**Six-axis robot arm with board gripper**

**Who needs it, and why**
- Firms that build handling lines for sawmills and packaging plants. The arm lifts a stack of boards, turns it over and sets it down elsewhere, which is now two people's work.
- They compare quotes item by item, and re-lay their lines often.

**Goals**
- Payload 50 kg, gripper included, at 2,050 mm from the first axis to the wrist centre
- Stacks up to 20 kg and 350 mm deep, from 144 mm (pallet height) to 550 mm high
- Clamping force at least 1,500 N, without marking planed boards; full jaw travel within 4 s
- No dead sector round the arm
- With the gripper on: wrist roll ±180°, tilt ±50°, tool turn ±180°
- Main axes at least 150°/s, wrist axes 200°/s
- Repeatability ±0.1 mm

**Safety**
- With power off, every arm axis holds twice its worst standing load.
- Fixed stops on the three main axes can stop a full-speed swing.

**Site**
- Wood dust and falling boards: no arm motor or motor plug lies exposed.
- No drilling of floors. A 3 t truck with forks 45 mm thick moves the whole unit: at most 2,700 kg on 1,350 × 1,350 mm.
- Arm alone at most 650 kg
- Greasing with all covers on; wrist exchanged on site within two hours

**Must fit**
- Tool face ISO 9409-1-100-6-M8
- Our existing cabinet: 200 V servo outputs, 90 V brake outputs, 2.5 kW on average

**Business**
- 600 a year
- Works cost at most €28,000 without the cabinet
- We are machine builders with our own machining and gear cutting. No mould or die may cost over €15,000, and two fitters build each arm.

The designer's answer:

**What the load asks of each axis**

The worst case for the shoulder is the arm stretched out level. I estimate 114 kg for the lower arm, 76 for the elbow, 27 for the forearm and 18 for the wrist, and put the 50 kg load 0.45 m ahead of the wrist centre. About J2 that is 114×0.35 + 76×0.87 + 27×1.5 + 18×1.95 + 50×2.35 ≈ 299 kg·m, or 2.9 kN·m. About J3, forearm, wrist and load give 1.1 kN·m.

The wrist is worst off with a 144 mm stack, which lies against the fixed jaw, off the tool's axis. Boards at 0.65 m, gripper at 0.34 m and the wrist's own weight give 128 + 80 + 9 = 217 N·m on J5, and no more on J4. J6 sees about 80 N·m.

**A serial arm, with the wrist motors behind the elbow**

The links are 150 mm forward to J2, 870 to J3, then 170 up and 1,016 along: 150 + 870 + √(170² + 1,016²) = 2,050 mm.

A spring balancer could relieve J2, but a larger motor carries the load without that extra mechanism. Motors for J5 and J6 could sit at the wrist. Each weighs at least 3.5 kg, so two would add 70 N·m to J3 and need covers among the boards. Instead all three wrist motors stand on the back of the elbow. J5's tubular shaft and J6's solid shaft run one inside the other through the forearm.

**Motors and reducers**

Mesh play is 0.2 mm. On J1's 112 mm pitch radius, after the reducer, it would move the wrist 3.7 mm at full reach. Ahead of the 34.86:1 reducer it moves it 0.1 mm, or ±0.05. So every spur stage comes first and a bought cycloidal reducer last.

| Axis | Motor, N·m | Ratio | Rated, N·m | Standing load, N·m |
|---|---|---|---|---|
| J1 | 20 | 139 | 1,960 | none |
| J2 | 30 | 139 | 3,540 | 2,900 |
| J3 | 20 | 105 | 1,420 | 1,100, plus the elbow's own weight near the axis |
| J4 | 4 | 73 | 230 | 217 |
| J5 | 4 | 82 | 245 | 217 |
| J6 | 4 | 82 | 165 | 80 |

J1's 20 N·m motor on J2 would give 20×139×0.85 = 2.4 kN·m, which is too little. J2's stack is therefore 50 mm longer, between the same shields. Its brake needs two discs: 35 N·m holds only 1.7 times the load, 60 N·m holds 2.8 times. The cost aim decides this family: two motor frames serve six axes, with common shields and bearings within each frame.

J6's mitre gears bear 5 N·m, and 5×41×0.8 sets its 165 N·m.

**Sand castings in iron and aluminium**

At 600 a year and €15,000 a tool, sand castings suit the large hollow links. Base, turret, lower arm, wrist housing and wrist body are ductile iron. The lower arm is a closed box about 168 × 116 mm at its waist, with 10 mm walls. J2's peak of 6.6 kN·m gives about 30 MPa there, so stiffness rules, and aluminium of the same section would bend more than twice as far.

The forearm is A356. It holds about 2.3 litres of metal: 6 kg, against 16 kg in iron. J3's whole peak of 2.45 kN·m on its 118/100 mm tube gives 31 MPa. The elbow housing and the motor covers are A356 too. Castings get 1.2° of draft and 3 mm of stock on milled faces. Cores form the gear rooms, and the lower arm's core stands in both hubs.

Gears are hobbed and case-hardened, shafts turned and ground, lids and brackets laser-cut.

**Turning all the way round**

A fixed dog and post would lose their own width from the circle. J1's dog is therefore a lever on the turret that swings 40° each way when the post meets it, which allows ±180°. J2 and J3 meet urethane buffers 2° past their ranges.

**Cables inside the joints**

Cables outside the arm would hang among falling boards. J1 and J3 have hollow reducers with a tube of 57 mm bore, so their motors stand beside the axis. J2's reducer is solid: the bundle curves round it and enters the lower arm on the axis from the far side. Split clamps with rubber inserts share out the twist. The worst place is J1, with 180° over 0.79 m, or 228° a metre, on cable rated for 360°. Outside run only about 0.6 m of the bundle round J2, in a woven sleeve, and the gripper's leads, in a loop under the elbow and a conduit above the forearm.

**A block that isn't bolted down**

The arm stands on four M20 studs in a bought concrete block, 1,180 × 1,220 mm and 1,790 kg, with 55 mm of room for the forks. With arm and load, 2,400 kg at 0.58 m from the tipping edge resists 13.7 kN·m. A full-speed J2 swing that is stopped with the arm upright asks almost as much: 6.6 from J2's peak torque, about 4.5 from the sideways push at 1.14 m height and 2.0 from the upward pull, or 13.1 kN·m. With the power off, J2's brake pulls harder, 60×139 = 8.3 kN·m. The same stop then asks about 16 kN·m and could lift an edge of the block for a moment. Before release the block must therefore become wider and heavier. At 1,350 mm square, 50 mm lower and about 2,050 kg, it would resist 17.4 kN·m with arm and load, 2,660 kg at 0.665 m. But its front edge would meet the gripper's tines when J2 swings 73° forward from the pose drawn. Sloping its upper front back 115 mm over 380 makes that 80°, but takes 71 kg off the block. The present block too is in the gripper's way from about 80°. The block's shape and the controller's limits for J2 and J3 near it have to be worked out together.

Against slipping, a sole cut from 10 mm rubber sheet is glued under each of the block's four feet. That stop pushes sideways with 5.0 kN and leaves 21 kN on the floor, so the soles need a friction of 0.24. J1's peak of 4.9 kN·m asks more of soles 0.75 m from its axis: 4.9/(23.5×0.75) = 0.28, with the arm's sideways forces on top.

**Clamping boards**

An air cylinder would need a compressor line and a 515 mm stroke. A servo gear motor with a 10 mm lead ball screw uses a cabinet output instead. 2,000 N needs about 3.5 N·m and the drive gives 4. At 150 mm/s the stroke takes 3.4 s. The pads open to 644 mm and close to 129.

The jaws reach far ahead of the screw. 2,000 N at the pad tips puts 2,000×494/100/2 = 4.9 kN on each guide block. The 8 mm side plates carry the beam's bending: at 4,000 N peak they see about 140 MPa past their holes. Rubber pads spread the clamping force to 0.03 MPa.

**Building and exchanging the wrist**

Motors, elbow, wrist and gripper drive are built as separate units. The arm is assembled on a stand that leaves the base open below, and the harness is drawn in before the J3 motor closes its way. The wrist's two input shafts are built with their gears in a cartridge and shimmed. They meet the long shafts on splines, so once the gripper's conduit is off, eight M8 screws free the whole wrist. Five grease nipples can be reached with the covers on.

**Check against the brief**

- Reach: met, 2,050 mm. Payload: not shown on J4 and J5. With the 50 kg centred 0.45 m from the wrist centre they carry 50×9.81×0.45 + 9 = 230 N·m, against 230 and 245 rated; J4 then has no rated torque to spare. The masses are estimates. Wrist and gripper must be weighed, and if they are heavier, these axes need stronger drives.
- Stacks: met. 129 to 644 mm opening, pads 411 mm deep; 20 kg of boards and an estimated 24 of gripper make 44.
- Clamping: met, 2,000 N rated and 3.4 s plus 0.3 for starting and stopping at 0.5 m/s². Marking is to be tested.
- No dead sector: met, ±180°.
- Wrist travel with gripper: ±180°, ±50° and ±180° as laid out. At full tilt the motor plug passes the conduit bracket by an estimated 11 mm, to be tested.
- Speed: met. Main axes 175°/s, wrist 250°/s or more; with one axis moving, the fastest motor turns at 4,850 of 5,000 rpm.
- Repeatability: to be tested. J1's gear play alone takes ±0.05 mm.
- Holding with power off: met. The least margin is 2.5 times, on J4 with the full 50 kg at 0.45 m.
- Stops: **missed on J1 and J2**. J1's small lever holds the motor's stall torque and a slow overrun under 0.9 kJ, not the 2.8 kJ of a full-speed swing. The controller must brake first, and post and pivot are renewed after a strike. Before release, lever, pivot and post must grow, with a buffer whose stroke takes the 2.8 kJ; their sizes have to be worked out, and the turret and base castings change with them. Such a strike could turn the loose block on its soles, so it must be tried on the whole unit. On J2, a full-speed swing with the arm stretched out brings at least 2.2 kJ to one 55 mm buffer, 0.22 m from the axis. Pressed to half its height, that averages 18 kN·m, more than the block resists. J3 isn't shown: it brings about 0.7 kJ to a 25 mm buffer. Both need buffers with a longer stroke, worked out together with their seats and the block, and then tested.
- Motors and plugs: met, all six lie under covers.
- Unit: footprint met; 2,374 kg estimated, about 2,630 with a larger block, to be weighed. No drilling: **missed**. A full-speed stop on J2's brake asks about 16 kN·m where the block resists 13.7, and can lift an edge of it. On a smooth, dusty floor the block may also slip in spite of its soles, which is to be tested.
- Arm: 560 kg estimated, to be weighed.
- Greasing: met. Two-hour wrist exchange: to be tested.
- Tool face: met. The rim is the standard's Ø125; at the Ø118 of the reducer's case behind it, a tool that is centred on the rim would sit loose. Cabinet: voltages met; 2.5 kW average is to be tested. Whether it has seven servo outputs, one with 30 A for J2, must be checked before release.
- Cost: not costed. Shared motor frames and sand castings serve it. Before release, castings, bought parts and our own work must be added up against the €28,000, and the quote for each casting's pattern and core boxes held against the €15,000.
- Two fitters an arm: not shown. A first build has to prove it, with lifting gear for the heavy units.

Other weak spots: both input mitre gears overhang a short pair of neck bearings, with an estimated life of 7,900 h at full rated torques and 500 rpm. The jaw's 4,000 N peak at the pad tips would overload a single M4 rail screw, so the controller limits the jaw to 2,000 N. The encoder cells must be changed with the cabinet on; the fence's gate, padlocked open meanwhile, cuts the power to the amplifiers and lets the brakes close.

The larger block and the changes to the three axes' stops aren't in the model yet: it still has the 1,180 × 1,220 mm block, J2's and J3's short buffers, the small lever, pivot and post, and on the post only a urethane sleeve 4.5 mm thick.

design.py (build123d, millimetres) builds the pieces and their assembly, and ends with product, the parts list, where each made piece names the folder of its shop programs. Its other words: bodies: what moves as one, the first standing still; joins: how the copies of a body hold; joints: a tree, each at 0 in the pose drawn; flexible: thin and springy; stops: copies that meet at the end of a range; couples: gears, screws, belts and cables; followers: pushed along until they touch; cables: drawn only; order: each copy with the way it comes from, and how far; show: about six seconds of the product at work; pushed: stays until it is moved on; yearly: how many are made in a year; spec: the ratings, loads, sizes and flows of such a product; aside: pushed off its place meanwhile; drives: what moves each axis; tools: tool points with their payload; tolerances: datums, sizes and fits that matter, by piece. Part 1 of 5:

FILE: design.py
"""Six-axis industrial robot arm, 50 kg at 2050 mm, with motor covers and a servo board gripper."""

import functools
import math
from bisect import bisect
from itertools import accumulate
from typing import NamedTuple

from build123d import *


# ---------------------------------------------------------------- axes and pose
PEDESTAL_L, PEDESTAL_W, PEDESTAL_H, SOLE_T = 1180, 1220, 570, 10  # the height includes the rubber soles
SHOULDER = (150, 565)  # J2 ahead of J1, and above the mounting face
ARM_L, ELBOW_OFFSET, FOREARM_L, WRIST_L = 870, 170, 1016, 175
LEAN, RISE = 53, 0.5  # lower arm back from upright, forearm above level
J2_RANGE, J3_RANGE, OVERRUN = (-90, 135), (-80, 190), 2  # from upright, from square to the lower arm, and on to the buffers

# ---------------------------------------------------------------- shop sizes
DRAFT, STOCK, BLEND = 1.2, 3, 3  # on castings
LEAD = 0.5  # lead-in chamfer
EDGE_BREAK = 0.5  # on cut edges that a hand meets
SLIP, PRESS, SHRINK = 0.02, 0.03, 0.05  # off a shaft, on it, and on it from 24 across
SPIGOT_PLAY, RING_FIT = 0.05, 0.01  # off a large spigot; tight in a ball bearing's inner ring, whose outer ring slides in H6
RUBBER_FIT = 0.6
CORD, GROOVE_W, GROOVE_H = 2, 2.7, 1.5  # O-rings
PITCH = {3: 0.5, 4: 0.7, 5: 0.8, 6: 1, 8: 1.25, 10: 1.5, 12: 1.75, 16: 2, 20: 2.5}
CLEAR = {3: 3.4, 4: 4.5, 5: 5.5, 6: 6.6, 8: 9, 10: 11, 12: 13.5, 16: 17.5, 20: 24}
COUNTERBORE = {4: 8, 5: 10, 6: 11, 8: 15, 10: 18, 12: 20, 16: 26, 20: 44}
CAP_HEAD = {3: (5.5, 2.5), 4: (7, 3), 5: (8.5, 4), 6: (10, 5), 8: (13, 6), 10: (16, 8), 12: (18, 10), 16: (24, 14)}  # ISO 4762: head, socket
DRILL_POINT, JIG_POINT = 140, 118
BACKLASH = 0.1

# ---------------------------------------------------------------- base and turret (z from the mounting face)
ANCHOR_SQUARE, STUD_L, STUD_TOP = 378, 160, 84
FOOT_H, DECK_H, BASE_TOP, BASE_SEAT = 27, 168, 174, 168
BASE_WALL, BASE_ROOF = 22, 142
PANEL_X, PANEL_Z, PANEL_T, BOX_TOP, SHEET = -325, 88, 4, 205, 3
TURRET_D, TURRET_DECK = 415, 330
UPRIGHT_D, UPRIGHT_NEAR, UPRIGHT_FAR = 340, 45, 95
J1_MOTOR_FACE, J2_MOTOR_FACE, J3_MOTOR_FACE = 323, 42, 47
HARNESS_Z, HARNESS_HOLE, HARNESS_D, BUNDLE_D, WEB_FLOOR = 75, (-58, 388), 56, 34, 72
STOP_PIVOT, STOP_POST, POST_D, SLEEVE_D = 200, (-262, 0), 25, 34  # J1's swinging stop on the turret, and the post that it meets
LEVER_L, LEVER_W, LEVER_T, LEVER_Z, DOG_HALF = 70, 28, 19.5, 221.5, 62
SWING, PIVOT_D, PIVOT_L, POST_L, POST_TOP = 40, 16, 20, 80, 241
HEEL_ROOM = LEVER_W / 2 + 1  # behind the stop's pivot; it leaves the lug a back wall of 4
COVER_WALL, COVER_FLANGE, COVER_SLOPE, COVER_FACE = 6, 8, 30, -258

# ---------------------------------------------------------------- lower arm (x along it, z along J2)
ARM_RIM, ARM_SEAT, ARM_FLOOR, ARM_MID, ARM_BACK = 169, 175, 200, 212, 262
ARM_WALL = 10
LUG = [(178, 56), (282, 56), (282, 87), (178, 100)]  # J2's stop lug
ARM_TAB, ARM_TAB_T = (256, 86, 286, 118), 14
LUG_ROOT, LUG_END, LUG_DRAFT, LUG_STRIKE = 204, 101, 2, (220, 132)
FLANK_STRIKE, FLANK_SLOPE = (710, 95.3, 202), 9.5  # where J3's buffers meet the flanks
ARM_ROWS = [(x, -half, half, near, far, 5, ARM_MID) for x, half, near, far in (
    (40, 139, 177, 254), (116, 133, 176, 256), (174, 119, 174, 258), (235, 101, 169, 260), (300, 89, 156, 261), (400, 84, 146, 262),
    (600, 83, 146, 262), (664, 87, 156, 261), (720, 97, 170, 259), (795, 108, 176, 256), (845, 111, 177, 254))]

# ---------------------------------------------------------------- elbow and forearm (x from J3)
WRIST_MOTOR_FACE, ELBOW_JOINT, GEAR_ROOM, J4_FACE = 100, 114, 123, 196
WRIST_GEAR_X = {"J4": 156, "J5": 141, "J6": 126}  # the three gear planes
WRIST_MOTOR_TOOTH = {"J4": 46, "J5": 26, "J6": 6}  # the wheel's tooth that each motor faces
WRIST_MODULE, WRIST_PINION_TEETH, WRIST_WHEEL_TEETH, WRIST_FACE, J4_SUN_D = 1.5, 32, 64, 12, 66
HUB_X, J4_OUTPUT, COLLAR_X, TUBE_X, TUBE_END = 245, 250, 300, 318, 858
COLLAR_D, TUBE_D, NECK_D = 150, 118, 72
TUBE_BORE = 100
POCKET_X = (755, 843)
CLAMP_PADS, PAD_TOP = (392, 728), 62
TOOL_SOCKET, SOCKET_FACE = (-150, -4), 128

# ---------------------------------------------------------------- wrist (from the wrist centre)
J5_FACE, J5_OUTPUT, DISC_INSIDE, DISC_OUTSIDE, DISC_D = -44, -97, -93, -111, 176
J6_FACE, J6_OUTPUT, J6_RING_D, FLANGE_D = 117, 156, 146, 125
TRANSFER_TEETH, IDLER_TEETH, LAY_X = 26, 34, 75  # J6's one-to-one transfer gears
CROSS_BEARINGS, TRAY_FLOOR, TRAY_ROOM, TRAY_TOP = (31, 42), 40, 54, 72

# ---------------------------------------------------------------- gripper (from the wrist centre)
BEAM_BACK, BEAM_FLOOR, BEAM_FRONT, BEAM_END, BEAM_INSIDE, SIDE_T = 258, 270, 337, 371, 72, 8
BLOCK_HALF, TINE_T, JAW_T, PAD_T, JAW_HALF = 58, 12, 5, 2, 90
MOUNT_HALF = BEAM_INSIDE - TINE_T
JAW_Z, JAW_ROOT, JAW_TIP = 329, 395, 808
DRIVE_Z = 250
TONGUE, GROOVE_LIP = 3, 6  # the back plate is housed in the side plates
SCREW_X, RAIL_Y, RAIL_FOOT, RAIL_TOP, RAIL_Z = 313, 41, 269, 293, (-350, 330)
CARRIAGE_Z, BLOCK_Z, STOP_Z, END_T, BUMPER_H = (-341, -190), (-318, -218), 335, 20, 10
CARRIAGE_FRONT, NUT_Z, FORK_HALF = 333, -306, 24.5  # the slide is a fork that passes the drive
JAW_STROKE = STOP_Z - BUMPER_H - CARRIAGE_Z[1]  # the pads close from 644 to 129, under a pallet's 144
SCREW_LEAD = 10


# ================================================================ places and sketches
def point(way, level, at=(0, 0)):
    """A point at a level along an axis; at gives its other two coordinates, in the order x, y, z."""
    rest = list(at)
    rest.insert("XYZ".index(way[1]), level)
    return Vector(*rest)


def face(way, level=0, at=(0, 0)):
    """The plane there that looks along way."""
    return Plane(point(way, level, at), x_dir=(0, 1, 0) if way[1] == "X" else (1, 0, 0), z_dir=point(way, int(way[0] + "1")))


def spot(way, level=0, at=(0, 0)):
    return face(way, level, at).location


def polar(r, angle, about=(0, 0)):
    return about[0] + r * math.cos(math.radians(angle)), about[1] + r * math.sin(math.radians(angle))


def circle(d, count, start=0, about=(0, 0)):
    return [polar(d / 2, start + 360 * k / count, about) for k in range(count)]


def grid(across, up, about=(0, 0)):
    return [(about[0] + a * across / 2, about[1] + b * up / 2) for a, b in ((-1, -1), (1, -1), (1, 1), (-1, 1))]


def corners(u0, v0, u1, v1):
    return [(u0, v0), (u1, v0), (u1, v1), (u0, v1)]


def both_sides(half):
    return [*half, *((u, -v) for u, v in reversed(half) if v)]


def outline(way, level, points, radius=0, inset=0):
    """A polygon with round corners, sketched on the plane that looks along way."""
    plane = face(way, level)
    flat = [tuple(plane.to_local_coords(point(way, level, p)))[:2] for p in points]
    if sum(a[0] * b[1] - a[1] * b[0] for a, b in zip(flat, flat[1:] + flat[:1])) < 0:
        flat.reverse()
    with BuildSketch(plane) as sketch:
        Polygon(*flat, align=None)
        if inset:
            offset(amount=-inset, kind=Kind.INTERSECTION)
        if radius:
            fillet(sketch.vertices(), radius)
    return sketch.sketch


def disc(way, level, d, at=(0, 0)):
    with BuildSketch(face(way, level, at)) as sketch:
        Circle(d / 2)
    return sketch.sketch


def spin(points, on=Plane.XY, radius=0, mode=Mode.ADD):
    """Revolves a section of (diameter, height) points about the plane's normal."""
    with BuildSketch(Plane(on.origin, x_dir=on.x_dir, z_dir=-on.y_dir)) as sketch:
        Polygon(*[(d / 2, z) for d, z in points], align=None)
        if radius:
            fillet([v for v in sketch.vertices() if v.X > 1], radius)
    revolve(sketch.sketch, Axis(on.origin, on.z_dir), mode=mode)


def drafted(sketch, depth, edge=0, taper=DRAFT):
    """A drafted extrusion whose far edge is rounded."""
    with BuildPart() as block:
        extrude(sketch, depth, taper=taper)
        if edge:
            fillet(block.faces().sort_by(Axis((0, 0, 0), sketch.faces()[0].normal_at()))[-1].edges(), edge)
    return block.part


def ridge(way, level, pull):
    """Drafts an end of what is being built both ways from the parting plane."""
    for side in (1, -1):
        split(bisect_by=Plane(point(way, level), z_dir=face(way).z_dir + point(pull, side * math.tan(math.radians(DRAFT)))), keep=Keep.BOTTOM)


def blend(part, *near, radius=BLEND):
    """Rounds the hollow edges of a casting: all of them, or the chains that pass near the given points."""
    faces, hollow = {}, []
    for side in part.faces():
        for edge in side.edges():
            faces.setdefault(edge, []).append(side.normal_at(edge @ 0.5))
    for edge, (a, *others) in faces.items():
        hollow += [edge for b in others if a.dot(b) < 0.9 and a.cross(b).dot(edge % 0.5) < 0]
    chains = [Wire.combine(hollow).sort_by_distance(p)[0] for p in near]
    fillet([edge for edge in hollow if not near or any(chain.distance_to(edge @ 0.5) < 0.01 for chain in chains)], radius)


def faceted(facets, inside, inset=0):
    """The convex body round a point whose facets pass through three points each."""
    with BuildPart() as gem:
        with Locations(inside):
            Box(1500, 1500, 1500)
        for a, b, c in ([Vector(p) for p in facet] for facet in facets):
            normal = (b - a).cross(c - a).normalized()
            normal *= math.copysign(1, normal.dot(Vector(inside) - a))
            split(bisect_by=Plane(a + normal * inset, z_dir=normal))
    return gem.part


# ================================================================ machined features
class Steps(NamedTuple):
    """A turned section from z = start: (diameter, up to z) outside and inside, all outer corners chamfered."""

    start: float
    outside: list
    inside: list = ()
    edge: float = LEAD

    def section(self):
        def side(steps):
            levels = [self.start, *(z for _, z in steps)]
            return [Vector(d / 2, z) for (d, _), a, b in zip(steps, levels, levels[1:]) for z in (a, b)]

        rim, out = side(self.outside) + side(self.inside or [(0, self.outside[-1][1])])[::-1], []
        for before, here, after in zip(rim[-1:] + rim, rim, rim[1:] + rim[:1]):
            size = min(self.edge, 0.4 * (here - before).length, 0.4 * (after - here).length)
            broken = size > 0.1 and here.X > 0 and (here - before).cross(after - here).Z > 0
            out += [here + (p - here).normalized() * size for p in (before, after)] if broken else [here]
        return [(2 * p.X, p.Y) for p in out]


class Holes(NamedTuple):
    """Holes for screws of size m (or reamed or drilled to m) in the face that looks along way."""

    kind: str  # "clear", "sunk", "tap", "tap through", "ream" or "drill"
    m: float
    way: str
    level: float
    at: list
    depth: float
    bore: float = 0  # depth of the counterbore
    frame: Location = Location()
    blind: bool = False  # drilled or reamed in a jig, and ends in the metal
    fine: float = 0  # the pitch, if it isn't the coarse one

    @property
    def pitch(self):
        return self.fine or PITCH[self.m]

    @property
    def d(self):
        return CLEAR[self.m] if self.kind in ("clear", "sunk") else round(self.m - self.pitch + 0.01, 1) if "tap" in self.kind else self.m - 0.2 * (self.kind == "ream")

    @property
    def drilled(self):
        return self.depth + (2.5 * self.pitch if self.kind == "tap" else 1.5 if self.kind == "ream" and not self.blind else 0)

    def places(self):
        return [self.frame * spot(self.way, self.level, p) for p in self.at]

    def solids(self):
        sized = [(self.m, 0), (self.m, -self.depth), (self.d, -self.depth)]
        mouth = {"sunk": [(2.24 * self.m, 0), (self.d, self.d / 2 - 1.12 * self.m)], "tap": sized, "ream": sized}
        d = self.m if self.kind == "tap through" else self.d
        wall = [(COUNTERBORE[self.m], 0), (COUNTERBORE[self.m], -self.bore), (d, -self.bore)] if self.bore else mouth.get(self.kind, [(d, 0)])
        tip = d / 2 / math.tan(math.radians((JIG_POINT if self.blind else DRILL_POINT) / 2))
        with BuildPart() as hole:
            spin(dict.fromkeys([(0, 0), *wall, (d, -self.drilled), (0, -self.drilled - tip)]))
        return [place * hole.part for place in self.places()]

    def threads(self):
        return [{"male": False, "d": self.m, "pitch": self.pitch, "from": list(p.position), "to": list((p * Pos(0, 0, -self.depth)).position)} for p in self.places()]


class Seat(NamedTuple):
    """A round face or bore, cut from top down to level. One that fits is held to H7 and has a lead-in."""

    way: str
    level: float
    top: float
    d: float
    at: tuple = (0, 0)
    fits: bool = False
    spigot: float = 0  # the diameter that is left standing
    frame: Location = Location()

    def places(self):
        return [self.frame * spot(self.way, self.level, self.at)]

    def solids(self):
        high = abs(self.top - self.level)
        wall = lambda d, lead: [(d, 0), (d, high - LEAD), (d + 2 * LEAD * lead, high)] if lead else [(d, 0), (d, high)]
        with BuildPart() as room:
            spin(wall(self.d, self.fits and not self.spigot) + wall(self.spigot, -(self.fits and self.spigot > 0))[::-1])
        return [self.places()[0] * room.part]


class Flat(NamedTuple):
    """A milled face, pocket, window or keyway over the box (u0, v0, u1, v1), cut from top down to level."""

    way: str
    level: float
    top: float
    box: tuple
    radius: float = 12
    frame: Location = Location()

    def places(self):
        return [self.frame * spot(self.way, self.level)]

    def solids(self):
        u0, v0, u1, v1 = self.box
        with BuildPart() as room:
            with BuildSketch(face(self.way, self.level, ((u0 + u1) / 2, (v0 + v1) / 2))):
                if u1 - u0 == 2 * self.radius:
                    SlotOverall(v1 - v0, u1 - u0, rotation=90)
                else:
                    RectangleRounded(u1 - u0, v1 - v0, self.radius)
            extrude(amount=abs(self.top - self.level))
        return [self.frame * room.part]


def machine(cuts):
    """Takes the named features off the piece that is being built."""
    for cut in cuts.values():
        add(cut.solids(), mode=Mode.SUBTRACT, clean=False)


def break_edges(plate, plane=Plane.XY):
    """Chamfers the outline of a flat blank on both faces."""
    chamfer(plate.edges().filter_by(plane), EDGE_BREAK)


def zero_hole(way, level, at, frame=Location()):
    """One of the two holes, one on each link, that take the mastering gauge when their joint stands at zero."""
    return Holes("ream", 4, way, level, [at], 5, frame=frame, blind=True)


def key_seat(d, key, z):
    """A DIN 6885 keyway in a shaft, for a key (width, length) that begins at z."""
    return Flat("+X", d / 2 - 0.6 * key[0], d / 2 + 1, (-key[0] / 2, z, key[0] / 2, z + key[1]), key[0] / 2)


def key_place(d, key, z):
    return Pos(d / 2 - 0.6 * key[0], 0, z + key[1] / 2)


def key_top(d, width):
    return d / 2 + 0.4 * width + 0.2


def broach(d, width, z0=-200, z1=200):
    """The hub's keyway."""
    extrude(outline("+Z", z0, corners(0, -width / 2, key_top(d, width), width / 2)), z1 - z0, mode=Mode.SUBTRACT)


def tooth_gap(module, teeth, heights=(0, 1.1)):
    """One flank of the gap between two 20 degree involute teeth, as (radius, angle from the gap's middle)."""
    pitch, pressure = module * teeth / 2, math.radians(20)
    base, root = pitch * math.cos(pressure), pitch - 1.25 * module
    involute = lambda a: math.tan(a) - a
    half = lambda r: math.degrees((math.pi * module / 2 + BACKLASH) / 2 / pitch - involute(pressure) + involute(math.acos(min(base / r, 1))))
    low = max(base, pitch - module)
    return [(root, 0.8 * half(root)), *((r, half(r)) for r in (low, *(pitch + h * module for h in heights)))]


class Teeth(NamedTuple):
    module: float
    count: int
    z0: float
    z1: float

    @property
    def tip(self):
        return self.module * (self.count + 2)

    def hob(self):
        """Cuts the gaps; a tooth lies on +x."""
        left, right = ([polar(r, side * a) for r, a in tooth_gap(self.module, self.count)] for side in (1, -1))
        with BuildSketch(Plane.XY.offset(self.z0)) as gap:
            with BuildLine():
                Polyline(left[1], left[0], right[0], right[1])
                ThreePointArc(*right[1:])
                Line(right[3], left[3])
                ThreePointArc(*left[1:])
            make_face()
        cutter = extrude(gap.sketch, self.z1 - self.z0, dir=(0, 0, 1), mode=Mode.PRIVATE)
        with PolarLocations(0, self.count, 180 / self.count):
            add(cutter, mode=Mode.SUBTRACT)

    def socket(self):
        """The outline of the splined hole in which these teeth slide."""
        flank = [(r, a - math.degrees(SLIP / r)) for r, a in tooth_gap(self.module, self.count, (-0.3, 0.3, 1.2))]
        gap = [*((r, -a) for r, a in flank[::-1]), *flank]
        return [polar(r, a + (k + 0.5) * 360 / self.count) for k in range(self.count) for r, a in gap]


def turned(steps, cuts=None, teeth=None, keyway=None, grooves=(), recesses=()):
    """A turned piece with its grooves outside and recesses inside (diameter, from, to), holes, teeth and keyway."""
    with BuildPart() as piece:
        spin(steps.section())
        for d, z0, z1 in grooves:
            spin(corners(d, z0, 2 * d, z1), mode=Mode.SUBTRACT)
        for d, z0, z1 in recesses:
            spin(corners(0, z0, d, z1), mode=Mode.SUBTRACT)
        machine(cuts or {})
        if keyway:
            broach(*keyway)
        if teeth:
            teeth.hob()
    return piece.part


# ================================================================ sculpted bodies
def section(x, y0, y1, z0, z1, n, mid, slope):
    """The outline across X at x: y0 to y1 wide at height mid, z0 to z1 high, as full as n. Both halves lean in from mid by slope."""
    y, half, edges = (y0 + y1) / 2, (y1 - y0) / 2, []
    for high in (z1 - mid, z0 - mid):
        lean = slope * abs(high)
        turns = [k * math.pi / 400 for k in range(401)]
        rise = [abs(math.sin(t)) ** (2 / n) if 0 < k < 400 else 0 for k, t in enumerate(turns)]
        fine = [Vector(x, y + (half - lean * r) * math.copysign(abs(math.cos(t)) ** (2 / n), math.cos(t)), mid + high * r) for t, r in zip(turns, rise)]
        run = [0, *accumulate((b - a).length for a, b in zip(fine, fine[1:]))]
        spots = [(bisect(run, s := run[-1] * k / 12) - 1, s) for k in range(1, 12)]
        points = [fine[0], *(fine[i] + (fine[i + 1] - fine[i]) * ((s - run[i]) / (run[i + 1] - run[i])) for i, s in spots), fine[-1]]
        ways = [Vector(0, -lean, way * high).normalized() * (run[-1] / 12) for way in (1, -1)]
        edges.append(Edge.make_spline(points, ways, parameters=list(range(13)), scale=False))
    return Wire(edges)


def even(rows, count=24):
    """Rows at even steps, on curves that pass through the given ones and never overshoot them."""
    steps = [b[0] - a[0] for a, b in zip(rows, rows[1:])]
    rates = [[(v - u) / h for u, v in zip(a, b)] for a, b, h in zip(rows, rows[1:], steps)]
    slopes = [rates[0], *([2 * p * q / (p + q) if p * q > 0 else 0 for p, q in zip(a, b)] for a, b in zip(rates, rates[1:])), rates[-1]]
    out = []
    for i in range(count):
        s, k = i * sum(steps) / (count - 1), 0
        while k < len(steps) - 1 and s > steps[k]:
            s, k = s - steps[k], k + 1
        t, h = s / steps[k], steps[k]
        out.append([(1 + 2 * t) * (1 - t) ** 2 * a + t * (1 - t) ** 2 * h * p + t * t * (3 - 2 * t) * b + t * t * (t - 1) * h * q
                    for a, b, p, q in zip(rows[k], rows[k + 1], slopes[k], slopes[k + 1])])
    return out


def body(rows, wall=0):
    """A smooth solid along X through rows (x, y0, y1, z0, z1, n, mid); with wall, the room inside it."""
    rows = [(x, y0 + wall, y1 - wall, z0 + wall, z1 - wall, n, mid) for x, y0, y1, z0, z1, n, mid in rows]
    return Solid.make_loft([section(*row, math.tan(math.radians(2))) for row in even(rows)])


# ================================================================ frames of the links
BASE = Pos(0, 0, PEDESTAL_H)
J2 = BASE * Pos(SHOULDER[0], 0, SHOULDER[1]) * Rot(0, -LEAN, 0)
UPRIGHT = Plane((0, 0, 0), x_dir=(0, 0, 1), z_dir=(0, 1, 0)).location
ARM = J2 * UPRIGHT
ELBOW = J2 * Pos(0, 0, ARM_L) * Rot(0, LEAN - RISE, 0)
ROLL = (0, ELBOW_OFFSET)
FOREARM = ELBOW * Pos(0, *ROLL)
WRIST = FOREARM * Pos(FOREARM_L, 0, 0)


# ================================================================ standard parts
@functools.cache
def make_cap_screw(m, length):
    head, socket = CAP_HEAD[m]
    with BuildPart() as screw:
        spin([(0, -length), (m - 1, -length), (m, 0.5 - length), (m, 0), (head, 0), (head, 0.9 * m), (head - 0.2 * m, m), (0, m)])
        with BuildSketch(Plane.XY.offset(m)):
            RegularPolygon(socket / 2, 6, major_radius=False)
        extrude(amount=-0.55 * m, mode=Mode.SUBTRACT)
    return screw.part


@functools.cache
def make_sunk_screw(m, length):
    with BuildPart() as screw:
        spin([(0, -length), (m - 1, -length), (m, 0.5 - length), (m, -0.62 * m), (2.24 * m, 0), (0, 0)])
        with BuildSketch():
            RegularPolygon(0.3 * m, 6, major_radius=False)
        extrude(amount=-0.44 * m, mode=Mode.SUBTRACT)
    return screw.part


@functools.cache
def make_anchor_stud():
    return turned(Steps(-STUD_L, [(20, 0)], edge=1.5))


@functools.cache
def make_anchor_nut():
    with BuildPart() as nut:
        with BuildSketch():
            RegularPolygon(15, 6, major_radius=False)
        extrude(amount=18)
        spin([(20, 0), (30, 0), (35, 2), (35, 16), (30, 18), (20, 18)], mode=Mode.INTERSECT)
    return nut.part


@functools.cache
def make_washer(bore, d, thick):
    return turned(Steps(0, [(d, thick)], [(bore, thick)], 0))


@functools.cache
def make_dowel(d=8, length=20):
    return turned(Steps(0, [(d, length)], edge=0.8))


@functools.cache
def make_diamond_pin(d=8, length=20, shank=9):
    """Its free half bears on two lands, along x: it clocks a flange and leaves the centring to the spigot."""
    with BuildPart() as pin:
        add(turned(Steps(0, [(d + PRESS, shank), (d - 0.6, shank + 2), (d - SLIP, length)], edge=0.8)))
        with BuildSketch(Plane.XY.offset(shank)):
            Circle(d)
            Polygon((0.6 * d, 0), (0, 0.4 * d), (-0.6 * d, 0), (0, -0.4 * d), mode=Mode.SUBTRACT)
        extrude(amount=length, mode=Mode.SUBTRACT)
    return pin.part


class Buffer(NamedTuple):
    """A urethane block bonded to a steel foot."""

    length: int
    width: int
    high: int
    screw: int

    @property
    def holes(self):
        return Holes("clear", self.screw, "+Z", self.high, [(0, -self.width / 4), (0, self.width / 4)], self.high, self.high - self.screw)

    def threads(self, seat):
        return Holes("tap", self.screw, "+Z", 0, self.holes.at, self.screw + 6, frame=seat)

    def seat(self, strike, normal):
        """Where it stands so that a face with this normal meets it at strike."""
        return Plane(Vector(strike) + normal * self.high, x_dir=normal.cross(Vector(0, 0, 1)), z_dir=-normal).location


@functools.cache
def make_stop_buffer(b):
    with BuildPart() as buffer:
        extrude(outline("+Z", 0, grid(b.length, b.width), 4), b.high)
        chamfer(buffer.edges().group_by(Axis.Z)[-1], 2)
        machine({"screw holes": b.holes})
    return buffer.part


class Retainer(NamedTuple):
    """A ring that is screwed over a bearing's outer ring."""

    bore: int
    bolt_circle: int

    def holes(self, kind="clear", level=SHEET, depth=SHEET, about=(0, 0)):
        return Holes(kind, 4, "+Z", level, circle(self.bolt_circle, 4, 45, about), depth)


def make_retainer(r):
    return turned(Steps(0, [(r.bolt_circle + 10, SHEET)], [(r.bore, SHEET)], 0), {"screw holes": r.holes()})


BEARINGS = {6000: (10, 26, 8), 6005: (25, 47, 12), 6202: (15, 35, 11), 6203: (17, 40, 12), 6204: (20, 47, 14), 6205: (25, 52, 15), 6805: (25, 37, 7), 6816: (80, 100, 10), 7001: (12, 28, 8)}


def journal(number):
    return BEARINGS[number][0] + RING_FIT


def bearing_bore(number):
    return BEARINGS[number][1]


def ball_track(number, play=0, mode=Mode.ADD):
    # A bearing's balls and cage are one ring that stays with the outer ring
    bore, d, wide = BEARINGS[number]
    with Locations((0, 0, wide / 2)):
        Torus((bore + d) / 4, 0.125 * (d - bore) + play, mode=mode)


@functools.cache
def make_inner_ring(number):
    bore, d, wide = BEARINGS[number]
    with BuildPart() as ring:
        spin(Steps(0, [(bore + 0.32 * (d - bore), wide)], [(bore, wide)], 0.3).section())
        ball_track(number, 0.05, Mode.SUBTRACT)
    return ring.part


@functools.cache
def make_outer_ring(number):
    bore, d, wide = BEARINGS[number]
    with BuildPart() as ring:
        spin(Steps(0, [(d, wide)], [(bore + 0.32 * (d - bore) + 0.1, wide)], 0.3).section())
        ball_track(number)
    return ring.part


BORE_CLIPS = {40: (42.5, 1.85, 1.75), 47: (49.5, 1.85, 1.75), 52: (55, 2.15, 2)}  # DIN 472: the groove's diameter and width, the clip's thickness
CLIP_LAND = 4.5  # from a bearing to the mouth of its bore


def clip_recess(number, z):
    """The groove of the circlip under a bearing that begins at z."""
    d, wide, _ = BORE_CLIPS[bearing_bore(number)]
    return d, z - wide, z


@functools.cache
def make_bore_clip(number):
    d, _, thick = BORE_CLIPS[bearing_bore(number)]
    with BuildPart() as clip:
        with BuildSketch():
            Circle(d / 2)
            Circle(d / 2 - 4, mode=Mode.SUBTRACT)
            Rectangle(d, d / 4, align=(Align.MIN, Align.CENTER), mode=Mode.SUBTRACT)
        extrude(amount=-thick)
    return clip.part


@functools.cache
def make_lip_seal(bore, d, wide):
    """Its open side, +z, faces the grease."""
    with BuildPart() as seal:
        spin([(bore + 2, 0), (d, 0), (d, wide), (d - 4, wide), (d - 4, 2), (bore + 4, 2), (bore + 4, wide - 1), (bore, wide - 1), (bore, wide - 3)])
    return seal.part


@functools.cache
def make_o_ring(bore):
    with BuildPart() as ring:
        Torus((bore + CORD) / 2, CORD / 2)
    return ring.part


WAVE_GAP, WAVE_PRELOAD, WAVE_T = 2, 0.8, 0.5
STACK_LIMIT = 0.05  # on the shoulders of a motor's shaft and shields; with stator and bearings, the wave washer's gap strays by 0.4 at most


def make_wave_washer(m):
    """Preloads a motor's bearings."""
    d, high = BEARINGS[m.bearings[1]][1] - 0.6, WAVE_GAP + WAVE_PRELOAD - WAVE_T
    with BuildPart() as washer:
        with BuildSketch(Plane.XZ):
            with BuildLine():
                arcs = [ThreePointArc((-d / 2, z), (0, z + high), (d / 2, z)) for z in (0, WAVE_T)]
                for end in (0, 1):
                    Line(*(arc @ end for arc in arcs))
            make_face()
        extrude(amount=d, both=True)
        spin(corners(d - 7, -1, d - 0.2, 4), mode=Mode.INTERSECT)
    return washer.part


@functools.cache
def make_key(width, length):
    with BuildPart() as key:
        with BuildSketch(Plane.YZ):
            SlotOverall(length, width, rotation=90)
        extrude(amount=width)
    return key.part


@functools.cache
def make_grease_nipple():
    with BuildPart() as nipple:
        spin([(0, -5), (6, -5), (6, 4), (4.5, 8), (6.5, 10), (4, 13), (0, 13)])
        with BuildSketch():
            RegularPolygon(4.5, 6, major_radius=False)
        extrude(amount=4)
    return nipple.part


@functools.cache
def make_grease_plug(m=6, length=8):
    with BuildPart() as plug:
        spin(Steps(-length, [(m, 0)]).section())
        with BuildSketch():
            RegularPolygon(m / 4, 6, major_radius=False)
        extrude(amount=-0.44 * length, mode=Mode.SUBTRACT)
    return plug.part


def grease_outlet(name, way, level, at, depth, frame=Location()):
    """Opened while the room is filled."""
    return {f"{name} outlet way": Holes("drill", 5, way, level, [at], depth, frame=frame), f"{name} outlet thread": Holes("tap", 6, way, level, [at], 10, frame=frame)}


def grease_inlet(name, way, level, at, depth):
    return {f"{name} grease way": Holes("drill", 5, way, level, [at], depth), f"{name} nipple thread": Holes("tap", 6, way, level, [at], 8)}


DRAIN_M, DRAIN_PITCH, DRAIN_PLUG_L = 12, 1.5, 10  # DIN 906 taper plug in a parallel thread


def grease_drain(name, way, seat, z, start, end, frame):
    """Leads the old grease from a reducer's carrier out through the link on its output side."""
    return {f"{name} drain hole": Holes("drill", 6, way, seat, [(start, 0)], abs(z - seat) - 2, frame=frame),
            f"{name} drain way": Holes("drill", DRAIN_M - DRAIN_PITCH, "+X", end, [(0, z)], end - start + 5, frame=frame, blind=True),
            f"{name} drain thread": Holes("tap", DRAIN_M, "+X", end, [(0, z)], 15, frame=frame, fine=DRAIN_PITCH)}


# ================================================================ servo motors (z along the shaft, from the flange face)
class Motor(NamedTuple):
    frame: int
    pilot: int
    bolt_circle: int
    bolt: int
    flange: int
    stack: tuple  # where front shield, stator, rear shield, brake and encoder end
    register: int
    rotor: int
    bearings: tuple
    seal: tuple
    nose: tuple  # the pinion's seat: diameter, from, to
    tail: tuple  # seats of the brake's hub and of the code disc
    key: tuple
    tie: int
    end_screw: int
    cap: int
    discs: int = 1  # of the brake

    @property
    def large(self):
        return self.frame > 100

    @property
    def body(self):
        return self.frame - 4

    @property
    def seats(self):
        """Where the front and the rear bearing begin."""
        return -6 - BEARINGS[self.bearings[0]][2], self.stack[2] + 5

    @property
    def core(self):
        return BEARINGS[self.bearings[0]][0] + 3

    @property
    def hub(self):
        """Across the flats of the brake's hub."""
        return self.tail[0] + 9

    @property
    def disc_levels(self):
        return [self.stack[2] - 11 - 7 * k for k in range(self.discs)]

    @property
    def keys(self):
        return (self.nose[0], self.key, self.nose[1] + 3), (self.tail[0], self.key, self.stack[3] + 6)

    @property
    def washer(self):
        return self.end_screw + 0.4, self.nose[0] + 7, math.ceil(self.end_screw / 2)

    @property
    def plugs(self):
        """The mouths of the power and of the encoder plug: at the side of the large motor, at the back of the small one."""
        if self.large:
            return face("+X", self.body / 2 + 20, (0, self.stack[1] + 18)), face("-Y", -self.cap / 2 - 12, (0, self.stack[4] + 18))
        return face("-Z", self.stack[3] - 20, (self.body / 2 - 8, 0)), face("-Z", self.stack[4] - 8)

    def bolts(self, about=(0, 0)):
        return circle(self.bolt_circle, 4, 45, about)

    def ties(self, kind, level, depth):
        return Holes(kind, self.tie, "-Z", level, circle((self.body + self.register) / 2, 4, 22.5), depth)

    def lead_hole(self, level, depth):
        return Holes("drill", 5, "-Z", level, [((self.body + self.register) / 4, 0)], depth)

    def encoder_holes(self, kind, level, depth):
        return Holes(kind, 3, "-Z", level, circle(self.cap + 8, 2, 135), depth)


PILOT_H, CAP_PILOT, CODE_HUB, WINDING_HEAD = 6, 1.5, 17, 8
BRAKE_DISC_T, BRAKE_GAP = 4, 0.2
MAIN = Motor(130, 110, 145, 8, 12, (-36, -128, -163, -201, -241), 100, 78, (6205, 6204), (25, 40, 7), (22, 14, 40), (18, 10), (6, 20), 5, 8, 84)
LONG = MAIN._replace(stack=(MAIN.stack[0], *(z - 50 for z in MAIN.stack[1:])), discs=2)  # J2's: a longer stack between the same shields, and a twin-disc brake
SMALL = Motor(90, 80, 100, 6, 10, (-32, -88, -114, -142, -174), 68, 48, (6203, 6202), (17, 30, 7), (14, 12, 36), (13, 8), (5, 16), 4, 5, 52)


def front_shield_steps(m):
    d = BEARINGS[m.bearings[0]][1]
    return Steps(m.stack[0], [(m.body, -m.flange), (m.bolt_circle + 2.5 * m.bolt, 0), (m.pilot - SLIP, PILOT_H)],
                 [(m.register, m.seats[0] - CLIP_LAND), (d, -6), (d - 8, -5), (m.seal[1] - 4, -3), (m.seal[1], PILOT_H)])


def front_shield_cuts(m):
    sides = {f"side {k + 1}": Flat("-Z", 1, -m.flange - 1, (m.frame / 2, -m.frame, m.frame, m.frame), frame=Rot(0, 0, 90 * k)) for k in range(4)}
    return {**sides, "flange holes": Holes("clear", m.bolt, "-Z", -m.flange, m.bolts(), m.flange), "tie threads": m.ties("tap", m.stack[0], 3.4 * m.tie)}


def front_shield_recess(m):
    return clip_recess(m.bearings[0], m.seats[0])


def make_front_shield(m):
    """Its bearing locates the shaft, between a shoulder and a circlip."""
    return turned(front_shield_steps(m), front_shield_cuts(m), recesses=[front_shield_recess(m)])


def rear_shield_steps(m):
    _, d, wide = BEARINGS[m.bearings[1]]  # this bearing floats against the wave washer
    return Steps(m.stack[2] - 2, [(m.register - SLIP, m.stack[2]), (m.body, m.stack[1])], [(d - 7, m.seats[1] - WAVE_GAP), (d, m.seats[1] + wide), (m.register, m.stack[1])])


def rear_shield_cuts(m):
    through = m.stack[2], m.stack[1] - m.stack[2]
    return {"tie holes": m.ties("clear", *through), "lead hole": m.lead_hole(*through)}


def make_rear_shield(m):
    return turned(rear_shield_steps(m), rear_shield_cuts(m))


def motor_shaft_steps(m):
    front, rear, wide = *map(journal, m.bearings), BEARINGS[m.bearings[1]][2]
    return Steps(m.stack[3] - 14, [(m.tail[1] - SLIP, m.stack[3] + 2), (m.tail[0] + PRESS, m.stack[2] - 4), (rear, m.seats[1] + wide), (m.core + (SHRINK if m.large else PRESS), m.seats[0]),
                                   (front, m.nose[1]), (m.nose[0] - SLIP, m.nose[2])], edge=0.3)


def motor_shaft_cuts(m):
    flat = Flat("+X", m.tail[1] / 2 - 1, m.tail[1] / 2 + 1, (-12, m.stack[3] - 22, 12, m.stack[3] - 1), 4)
    return {"pinion keyway": key_seat(*m.keys[0]), "brake keyway": key_seat(*m.keys[1]), "encoder flat": flat,
            "end thread": Holes("tap", m.end_screw, "+Z", m.nose[2], [(0, 0)], 2 * m.end_screw + 1), "tail thread": Holes("tap", 3, "-Z", m.stack[3] - 14, [(0, 0)], 8.5)}


def make_motor_shaft(m):
    return turned(motor_shaft_steps(m), motor_shaft_cuts(m))


def make_stator(m):
    front, rear = m.stack[:2]
    with BuildPart() as stator:
        with BuildSketch(Plane.XY.offset(rear)):
            RegularPolygon(m.body / 2, 8, major_radius=False, rotation=22.5)
            Circle(m.register / 2 - 2, mode=Mode.SUBTRACT)
        extrude(amount=front - rear)
        spin(Steps(rear - WINDING_HEAD, [(m.register - 4, rear - 3), (m.register - SLIP, front + 3), (m.register - 4, front + WINDING_HEAD)],
                   [(m.rotor + 1.2, front + WINDING_HEAD)]).section())  # registers and winding heads
        if m.large:
            extrude(Face(Wire.make_circle(13, m.plugs[0])), -21)
        machine({"tie holes": m.ties("clear", rear, front - rear)})
    return stator.part


def make_rotor(m):
    return turned(Steps(m.stack[1], [(m.rotor, m.stack[0])], [(m.core, m.stack[0])]))


def make_brake(m):
    front, rear = m.stack[2:4]
    with BuildPart() as brake:
        spin(Steps(rear, [(m.body, front)], [(m.cap - 3, rear + CAP_PILOT), (m.hub + 6, front - 2.5), (m.register, front)]).section())
        for z in m.disc_levels:
            spin(corners(0, z - BRAKE_GAP, m.register - 8, z + BRAKE_DISC_T + BRAKE_GAP), mode=Mode.SUBTRACT)
        if m is SMALL:
            extrude(Face(Wire.make_circle(7, m.plugs[0])), -21)
            machine({"lead hole": m.lead_hole(rear + 2, front - rear)})
        machine({"tie holes": m.ties("clear", rear, front - rear), "encoder threads": m.encoder_holes("tap", rear, 7)})
    return brake.part


def make_brake_hub(m):
    """Keyed, and pressed up to the shaft's shoulder."""
    front, rear = m.stack[2] - 4, m.stack[3] + 3
    with BuildPart() as hub:
        with BuildSketch(Plane.XY.offset(rear)):
            RegularPolygon(m.hub / 2, 6, major_radius=False)
        extrude(amount=front - rear)
        spin(Steps(rear, [(m.hub + 3, front)], [(m.tail[0], front)], 0.3).section(), mode=Mode.INTERSECT)
        broach(m.tail[0], m.key[0], rear, front)
    return hub.part


def make_brake_disc(m):
    """It slides on the hub's hexagon, and so finds the middle of its gap wherever the shaft stands."""
    with BuildPart() as lining:
        with BuildSketch():
            Circle(m.register / 2 - 5)
            RegularPolygon((m.hub + SPIGOT_PLAY) / 2, 6, major_radius=False, mode=Mode.SUBTRACT)
        extrude(amount=BRAKE_DISC_T)
    return lining.part


def make_encoder(m):
    front, rear = m.stack[3:5]
    with BuildPart() as encoder:
        add(drafted(disc("-Z", front, m.cap), front - rear, 5))
        with BuildSketch(Plane.XY.offset(front)):
            SlotCenterToCenter(m.cap + 8, 10, rotation=135)
        extrude(amount=-3)
        extrude(Face(Wire.make_circle(7, m.plugs[1])), -15)
        extrude(disc("-Z", front, m.cap - 8), 15, mode=Mode.SUBTRACT)
        extrude(disc("-Z", front, m.tail[1] + 9), CODE_HUB + 4.5, mode=Mode.SUBTRACT)
        spin(corners(m.cap - 8, front, m.cap - 3 - SLIP, front + CAP_PILOT - 0.3))  # centres the reading head
        machine({"ear holes": m.encoder_holes("clear", front - 3, 3)})
    return encoder.part


def make_code_disc(m):
    """A screw in the shaft's end clamps its hub against the shoulder; the flat clocks it to the magnets."""
    z, d = m.stack[3], m.tail[1]
    with BuildPart() as code:
        spin(Steps(z - CODE_HUB, [(d + 6, z - 13), (m.cap - 10, z - 11), (d + 6, z + 2)], [(CLEAR[3], z - 14.5), (d, z + 2)], 0.3).section())
        extrude(outline("+Z", z - 13, corners(d / 2 - 1 + SLIP, -3.5, d / 2 + 1, 3.5)), 11)
    return code.part


def pinion_steps(m, teeth):
    d, start, end = m.nose
    return Steps(start, [(d + 18, teeth.z0), (teeth.tip, teeth.z1)], [(d, end + 1), (d + 9, teeth.z1)], 0.3)


@functools.cache
def make_pinion(m, teeth):
    return turned(pinion_steps(m, teeth), teeth=teeth, keyway=(m.nose[0], m.key[0]))


# ================================================================ cycloidal reducers (z from the case's mounting face toward the output)
class Reducer(NamedTuple):
    case: list  # (diameter, up to z), from the spigot on
    spigot: int  # its length
    carrier: tuple  # diameter, from, to
    hollow: list
    case_holes: Holes
    output: Holes
    ring: int  # inside the output's screws
    drain: tuple = ()  # radius and angle of the grease way through the carrier
    bearing: int = 8  # where the inner main bearing stands
    spur_stage: tuple = ()  # diameter and start of a first stage that stands out behind the carrier

    @property
    def o_rings(self):
        """Bore and place of the O-ring round the case's spigot, and of the one in the carrier's face."""
        lift = CORD / 2 - GROOVE_H
        return (round(self.case[0][0] - 2 * GROOVE_H), -GROOVE_W / 2), (self.ring, self.carrier[2] + lift)

    def main_bearings(self, play=0):
        """The carrier's outside: its collar runs between the two main bearings."""
        return [(self.carrier[0] + play, self.bearing), (self.carrier[0] + 10 + play, self.case[-1][1] - 8)]


MOTOR_ANGLE = {"J1": 135, "J3": 183}
J3_BOLTS = [polar(119, MOTOR_ANGLE["J3"] + third + a) for third in (0, 120, 240) for a in (30, 50, 70, 90)]  # clear of the pinion
REDUCERS = {
    "J1": Reducer([(284 - SPIGOT_PLAY, 0), (345, 77)], 6, (260, -13, 87), [(117, 18), (68, 87)], Holes("clear", 12, "+Z", 77, circle(316, 12, 0), 77, 25), Holes("tap", 16, "+Z", 87, circle(200, 9), 28), 71, (118, -20)),
    "J2": Reducer([(284 - SPIGOT_PLAY, 0), (325, 30), (284, 70)], 14, (245, -24, 80), [(44, 80)], Holes("tap through", 12, "-Z", 0, circle(304, 16, 11.25), 30), Holes("tap", 16, "+Z", 80, circle(170, 12), 31), 130, (54, 195)),
    "J3": Reducer([(216 - SPIGOT_PLAY, 0), (260, 51)], 6, (196, -13, 60), [(117, 18), (68, 60)], Holes("clear", 10, "+Z", 51, J3_BOLTS, 51, 11), Holes("tap", 12, "+Z", 60, circle(136, 9), 24), 71, (86, 20)),
    "J4": Reducer([(140 - SPIGOT_PLAY, 0), (176, 47)], 20, (120, -22, 54), [(J4_SUN_D + 0.1, -0.1), (J4_SUN_D + 6.1, 5.1), (32, 54)], Holes("clear", 8, "+Z", 47, circle(157, 8, 22.5), 47, 14), Holes("tap", 8, "+Z", 54, circle(84, 8, 22.5), 16), 56, bearing=-12),
    "J5": Reducer([(94 - SPIGOT_PLAY, 0), (133, 16), (108, 46)], 4, (84, 2, 53), [(26.2, 35.9), (32.1, 44.1), (26.2, 53)], Holes("clear", 6, "+Z", 16, circle(121, 10, 18), 16), Holes("tap", 8, "+Z", 53, circle(64, 8, 22.5), 14), 40),
    "J6": Reducer([(105 - SPIGOT_PLAY, 0), (J6_RING_D, 16), (118, 35)], 4, (84, -3, 39), [(22, -17), (12.2, 11.9), (18.1, 20.1), (12.2, 39)], Holes("clear", 6, "+Z", 16, circle(132, 10, 18), 16),
                  Holes("tap", 8, "+Z", 39, circle(47, 8), 17), 24, spur_stage=(56, -23)),
}
TUBE_BOLTS, DRAIN_RING = circle(85, 4, 45), 8


def make_reducer_case(joint):
    r = REDUCERS[joint]
    with BuildPart() as case:
        spin(Steps(-r.spigot, r.case, [*r.main_bearings(0.1), (r.carrier[0] + 0.1, r.case[-1][1])]).section())
        spin(corners(r.o_rings[0][0], -GROOVE_W, r.case[0][0] + 1, 0), mode=Mode.SUBTRACT)
        machine({"case holes": r.case_holes})
    return case.part


def carrier_cuts(joint):
    r = REDUCERS[joint]
    tube = {"tube threads": Holes("tap", 5, "+Z", r.carrier[2], TUBE_BOLTS, 10)} if joint in ("J1", "J3") else {}
    return {"output threads": r.output, **tube}


def make_reducer_carrier(joint):
    r = REDUCERS[joint]
    d, start, end = r.carrier
    groove = lambda bore: corners(bore + CORD - GROOVE_W, end - GROOVE_H, bore + CORD + GROOVE_W, end)
    first, stage = (r.spur_stage[1], [(r.spur_stage[0], start)]) if r.spur_stage else (start, [])
    with BuildPart() as carrier:
        spin(Steps(first, [*stage, *r.main_bearings(), (d - SPIGOT_PLAY, end)], r.hollow).section())
        spin(groove(r.ring), mode=Mode.SUBTRACT)
        if r.drain:
            spin(groove(DRAIN_RING), face("+Z", 0, polar(*r.drain)), mode=Mode.SUBTRACT)
            machine({"grease way": Holes("drill", 6, "+Z", end, [polar(*r.drain)], end / 2)})
        machine(carrier_cuts(joint))
    return carrier.part


# ---------------------------------------------------------------- the hollow drives of J1 and J3 (z from the motor's face)
MAIN_PINION = Teeth(2, 28, 28, 52)
CENTRE_TEETH = {"J1": Teeth(2, 112, 29, 51), "J3": Teeth(2, 80, 29, 51)}
DRIVE = {"J1": spot("-Z", J1_MOTOR_FACE), "J3": spot("+Y", J3_MOTOR_FACE)}
CASE_FACE, CENTRE_BEARING, TUBE_SEAL = 68, 14, 3
SUN_THREADS = Holes("tap", 5, "-Z", 48, circle(102, 6), 10)
CENTRE_GEAR_CUTS = {"screw holes": Holes("clear", 5, "-Z", 29, SUN_THREADS.at, 19, 6), "driver holes": Holes("drill", 7, "-Z", 29, circle(134, 3, 30), 22)}
CABLE_TUBE = Steps(-158, [(65, -6), (68 - SLIP, 0), (96, 6)], [(57, 6)], 1)
CABLE_TUBE_CUTS = {"flange holes": Holes("clear", 5, "+Z", 6, TUBE_BOLTS, 6)}


def motor_centre(joint):
    return polar(MAIN_PINION.module * (MAIN_PINION.count + CENTRE_TEETH[joint].count) / 2, MOTOR_ANGLE[joint])


def hollow_drive_cuts(joint, face_d, face_room=12):
    """What turret and elbow housing have in common: seats for reducer, centre gear and motor."""
    r, at, frame = REDUCERS[joint], motor_centre(joint), DRIVE[joint]
    pad = MAIN.frame / 2 + 6
    cuts = {
        "reducer face": Seat("+Z", CASE_FACE, CASE_FACE + face_room, face_d),
        "reducer seat": Seat("+Z", CASE_FACE - 7, CASE_FACE, round(r.case[0][0]), fits=True),
        "carrier room": Seat("+Z", CASE_FACE - 15, CASE_FACE - 7, r.carrier[0] + 4),
        "gear room": Seat("+Z", CENTRE_BEARING + 10, CASE_FACE - 15, CENTRE_TEETH[joint].tip + 6),
        "bearing seat": Seat("+Z", CENTRE_BEARING, CENTRE_BEARING + 10, bearing_bore(6816), fits=True),
        "seal seat": Seat("+Z", TUBE_SEAL, CENTRE_BEARING, 90, fits=True),
        "tube hole": Seat("+Z", -14, TUBE_SEAL, 70),
        "case threads": Holes("tap", r.case_holes.m, "+Z", CASE_FACE, r.case_holes.at, 23),
        "motor pad": Flat("-Z", 0, -14, (at[0] - pad, at[1] - pad, at[0] + pad, at[1] + pad)),
        "motor O-ring step": Seat("-Z", GROOVE_H, 0, MAIN.pilot + 2 * GROOVE_W, at),
        "motor seat": Seat("-Z", PILOT_H + 1, GROOVE_H, MAIN.pilot, at, fits=True),
        "pinion room": Seat("-Z", MAIN_PINION.z1 + 3, PILOT_H + 1, MAIN_PINION.tip + 5, at),
        "motor threads": Holes("tap", MAIN.bolt, "-Z", 0, MAIN.bolts(at), 15),
    }
    return {f"{joint} {name}": cut._replace(frame=frame) for name, cut in cuts.items()}


def centre_gear_steps(joint):
    teeth = CENTRE_TEETH[joint]
    return Steps(CENTRE_BEARING, [(journal(6816), CENTRE_BEARING + 10), (85, teeth.z0), (teeth.tip, teeth.z1)], [(68, SUN_THREADS.level), (116, teeth.z1)])


def make_centre_gear(joint):
    return turned(centre_gear_steps(joint), CENTRE_GEAR_CUTS, CENTRE_TEETH[joint])


@functools.cache
def make_cable_tube():
    return turned(CABLE_TUBE, CABLE_TUBE_CUTS)


def make_sun_sleeve():
    return turned(Steps(SUN_THREADS.level, [(116 - SLIP, CASE_FACE + 17)], [(68, CASE_FACE + 17)]), {"threads": SUN_THREADS})


def make_j2_input_gear():
    d, start, end = MAIN.nose
    top = UPRIGHT_FAR - J2_MOTOR_FACE
    return turned(Steps(start, [(42, top)], [(d, end + 1), (d + 9, top)], 0.3), keyway=(d, MAIN.key[0]))

# ================================================================ the harness's guides and grips
WIRES = {  # diameters; all are robot cables with a PUR jacket, rated for a twist of 360 degrees a metre each way
    **{f"{axis} power": d for axis, d in (("J1", 15), ("J2", 18), ("J3", 15), ("J4", 8), ("J5", 8), ("J6", 8), ("jaw", 8))},
    **{f"{axis} encoder": 6 for axis in ("J1", "J2", "J3", "J4", "J5", "J6", "jaw")}, "arm earth": 5}
RING = ("J4 power", "J4 encoder", "J6 power", "J3 encoder", "jaw power", "jaw encoder", "J5 power", "J5 encoder", "arm earth", "J6 encoder")
TRUNK = {"J3 power": (0, 0), **dict(zip(RING, circle(24, len(RING))))}  # the round bundle that goes on up the arm
BRANCH = {"J1 power": (-10, -16), "J2 power": (-17, 0), "J1 encoder": (-16, 12.5), "J2 encoder": (-9, 18.5)}  # beside it in J1's tube
TRUNK_Y = 10
BASE_SLOTS = {**BRANCH, **{wire: (TRUNK_Y + u, v) for wire, (u, v) in TRUNK.items()}}
TURRET_GRIP, TURRET_SLOTS = (30, -115, 500), {"J1 power": (2, 16), "J2 power": (2, -8), "J1 encoder": (-18, 4), "J2 encoder": (-12, -18)}
GRIP_W, GRIP_WALL, GRIP_SQUEEZE, SLEEVE_L = 20, 5, 1.5, 81


class Grip(NamedTuple):
    """A split stand-off clamp, with its bore along x. The cap is screwed home on the saddle, and squeezes a slit rubber insert that has a hole for each cable."""

    bore: int
    high: int

    @property
    def foot_holes(self):
        return Holes("clear", 5, "+Z", GRIP_WALL, circle(self.bore + 40, 2, 90), GRIP_WALL)

    @property
    def cap_holes(self):
        return Holes("clear", 5, "+Z", self.high + 7, circle(self.bore + 20, 2, 90), 7)

    @property
    def cap_threads(self):
        return Holes("tap", 5, "+Z", self.high, self.cap_holes.at, 11)

    def threads(self, seat):
        return Holes("tap", 5, "+Z", 0, self.foot_holes.at, 9, frame=seat)


J1_GRIP, ARM_GRIP, ELBOW_GRIP = Grip(60, BASE_ROOF - HARNESS_Z), Grip(40, 25), Grip(40, ELBOW_JOINT)
BASE_GRIP_X, ARM_GRIP_R, ARM_GRIP_ANGLE, ELBOW_GRIP_Y = -150, 57, 15, -12
BASE_CLAMP, ELBOW_CLAMP = spot("-Z", BASE_ROOF, (BASE_GRIP_X, 0)), spot("-X", ELBOW_JOINT, (ELBOW_GRIP_Y, 0))
ARM_CLAMP = Rot(0, 0, ARM_GRIP_ANGLE) * Pos(ARM_GRIP_R, 0, ARM_FLOOR + 2)
ARM_EARTH = polar(45, 125)
STAND_T, STAND_TOE, STAND_REACH, STAND_W, STAND_PAD = 5, -12, 42, (50, 116), J1_MOTOR_FACE + 2  # the bracket that holds the turret's grip
STAND_GRIP = TURRET_GRIP[2] - STAND_PAD
STAND_FLARE, STAND_H = (60, STAND_GRIP - 14), STAND_GRIP + 14
STAND = Pos(TURRET_GRIP[0], TURRET_GRIP[1] + J1_GRIP.high + STAND_T - STAND_REACH, STAND_PAD) * Rot(0, 0, 90)
STAND_CLAMP = spot("-X", STAND_REACH - STAND_T, (0, STAND_GRIP)) * Rot(0, 0, 90)
STAND_CUTS = {
    "foot holes": Holes("clear", 6, "+Z", STAND_T, circle(26, 2, 90), STAND_T),
    "clamp threads": J1_GRIP.threads(STAND_CLAMP)._replace(kind="tap through", depth=STAND_T),
}


@functools.cache
def make_harness_sleeve():
    """Two of them, one from each end, line a cable tube and round both its mouths."""
    bore = CABLE_TUBE.inside[0][0]
    with BuildPart() as sleeve:
        spin([(bore - 4, -SLEEVE_L), (bore - 1, -SLEEVE_L), (bore + RUBBER_FIT, 2 - SLEEVE_L), (bore + RUBBER_FIT, 0), (bore + 8, 0), (bore + 8, 6), (bore - 4, 6)])
        fillet(sleeve.edges().group_by(Axis.Z)[-1].sort_by(SortBy.RADIUS)[0], 5)
    return sleeve.part


@functools.cache
def make_harness_clamp(g):
    with BuildPart() as saddle:
        extrude(outline("+Z", 0, grid(GRIP_W, g.bore + 52), 5), GRIP_WALL)
        extrude(outline("+Z", 0, grid(GRIP_W, 30)), g.high)
        extrude(outline("-Z", g.high, grid(GRIP_W, g.bore + 30)), g.bore / 2 + GRIP_WALL)
        extrude(disc("+X", 0, g.bore, (0, g.high)), GRIP_W, both=True, mode=Mode.SUBTRACT)
        machine({"foot holes": g.foot_holes, "cap threads": g.cap_threads})
    return saddle.part


@functools.cache
def make_harness_cap(g):
    with BuildPart() as cap:
        extrude(disc("+X", 0, g.bore + 2 * GRIP_WALL, (0, g.high)), GRIP_W / 2, both=True)
        split(bisect_by=face("+Z", g.high))
        extrude(outline("+Z", g.high, grid(GRIP_W, g.bore + 30)), g.cap_holes.depth)
        extrude(disc("+X", 0, g.bore, (0, g.high)), GRIP_W, both=True, mode=Mode.SUBTRACT)
        machine({"screw holes": g.cap_holes})
    return cap.part


def pierced(steps, slots):
    """A rubber plug with a hole for each cable; the slits that lead to them are left out"""
    top = steps.outside[-1][1]
    return turned(steps, {wire: Holes("drill", WIRES[wire], "+Z", top, [slot], top - steps.start) for wire, slot in slots.items()})


def make_harness_insert(g, slots):
    """Its lips lie on both sides of the clamp."""
    half, lip = GRIP_W / 2, 1
    return pierced(Steps(-half - lip, [(g.bore + 4, -half), (g.bore + GRIP_SQUEEZE, half), (g.bore + 4, half + lip)], edge=0), slots)


def make_harness_bracket():
    t, reach, (foot, head) = STAND_T, STAND_REACH, STAND_W
    with BuildPart() as bracket:
        with BuildSketch(Plane.XZ) as side:
            Polygon((STAND_TOE, 0), (reach, 0), (reach, STAND_H), (reach - t, STAND_H), (reach - t, t), (STAND_TOE, t), align=None)
            fillet(side.vertices().sort_by_distance((reach - t, t, 0))[0], t + 1)
            fillet(side.vertices().sort_by_distance((reach, 0, 0))[0], 2 * t + 1)
        extrude(amount=head, both=True)
        half = [(0, foot / 2), (STAND_FLARE[0], foot / 2), (STAND_FLARE[1], head / 2), (STAND_H, head / 2)]
        extrude(outline("+X", 0, [(y, z) for z, y in both_sides(half)]), reach, both=True, mode=Mode.INTERSECT)
        machine(STAND_CUTS)
    return bracket.part


def make_web_bush():
    """The web's bore squeezes it onto the trunk, between J1's twist and J2's."""
    return pierced(Steps(-24, [(HARNESS_D + GRIP_SQUEEZE, 0), (HARNESS_D + 8, 4)], edge=1), TRUNK)


# ================================================================ pedestal and base
SOLE, SOLES = (110, 110), grid(1042, 1082)  # under the block's four feet
ANCHORS = grid(ANCHOR_SQUARE, ANCHOR_SQUARE)
ANCHOR_SOCKETS = Holes("tap", 20, "+Z", PEDESTAL_H, ANCHORS, 80)
PANEL_BOLTS = [(y, PANEL_Z + z) for y in (-128, 0, 128) for z in (-60, 60)]
EARTH, EARTH_WASHER_T = [(128, PANEL_Z)], 0.7
LID_BOX = (-300, -110, -190, 110)
LID_BOLTS = [(x, y) for x in (-292, -198) for y in (-101, 101)]
SOCKETS, BATTERY_Y = {"power": -92, "wrist power": -38, "encoder": 16}, 80
BOARD_AT, BOARD_SIZE, BOARD_BOLTS, STANDOFF_L = (-245, 61), (64, 50), grid(54, 40), 12
BOARD_PLUGS = {"battery": (-24, 0), "encoders": (24, 0)}


def make_pedestal():
    with BuildPart() as block:
        with Locations((0, 0, SOLE_T)):
            Box(PEDESTAL_L, PEDESTAL_W, PEDESTAL_H - SOLE_T, align=(Align.CENTER, Align.CENTER, Align.MIN))
        chamfer(block.edges(), 10)
        extrude(outline("+Y", 0, [(-465, 0), (465, 0), (450, 55), (-450, 55)]), PEDESTAL_W, both=True, mode=Mode.SUBTRACT)  # fork recesses
        extrude(outline("+X", 0, [(-485, 0), (485, 0), (470, 55), (-470, 55)]), PEDESTAL_L, both=True, mode=Mode.SUBTRACT)
        machine({"cast-in sockets": ANCHOR_SOCKETS})
    return block.part


@functools.cache
def make_sole():
    """Keeps the loose block from slipping."""
    with BuildPart() as sole:
        extrude(outline("+Z", 0, grid(*SOLE)), SOLE_T)
    return sole.part


BASE_PLAN = both_sides([(219, 146), (146, 146), (146, 208), (-138, 208), (-138, 152), (PANEL_X - 6, 152)])
BASE_PADS = [(corners(-123, -240, 72, 240), 152), (corners(60, -227, 149, 227), 131), (corners(-316, -227, -229, 227), 131)]  # for the transport brackets
BASE_POCKETS = [*BASE_PADS[::2], (corners(0, -227, 149, 227), BASE_PADS[1][1])]  # cored behind the pads; the front one runs into the middle one


def from_sole(points, top, radius, edge, inset=0):
    return drafted(outline("+Z", -STOCK, points, radius, inset), top + STOCK, edge)
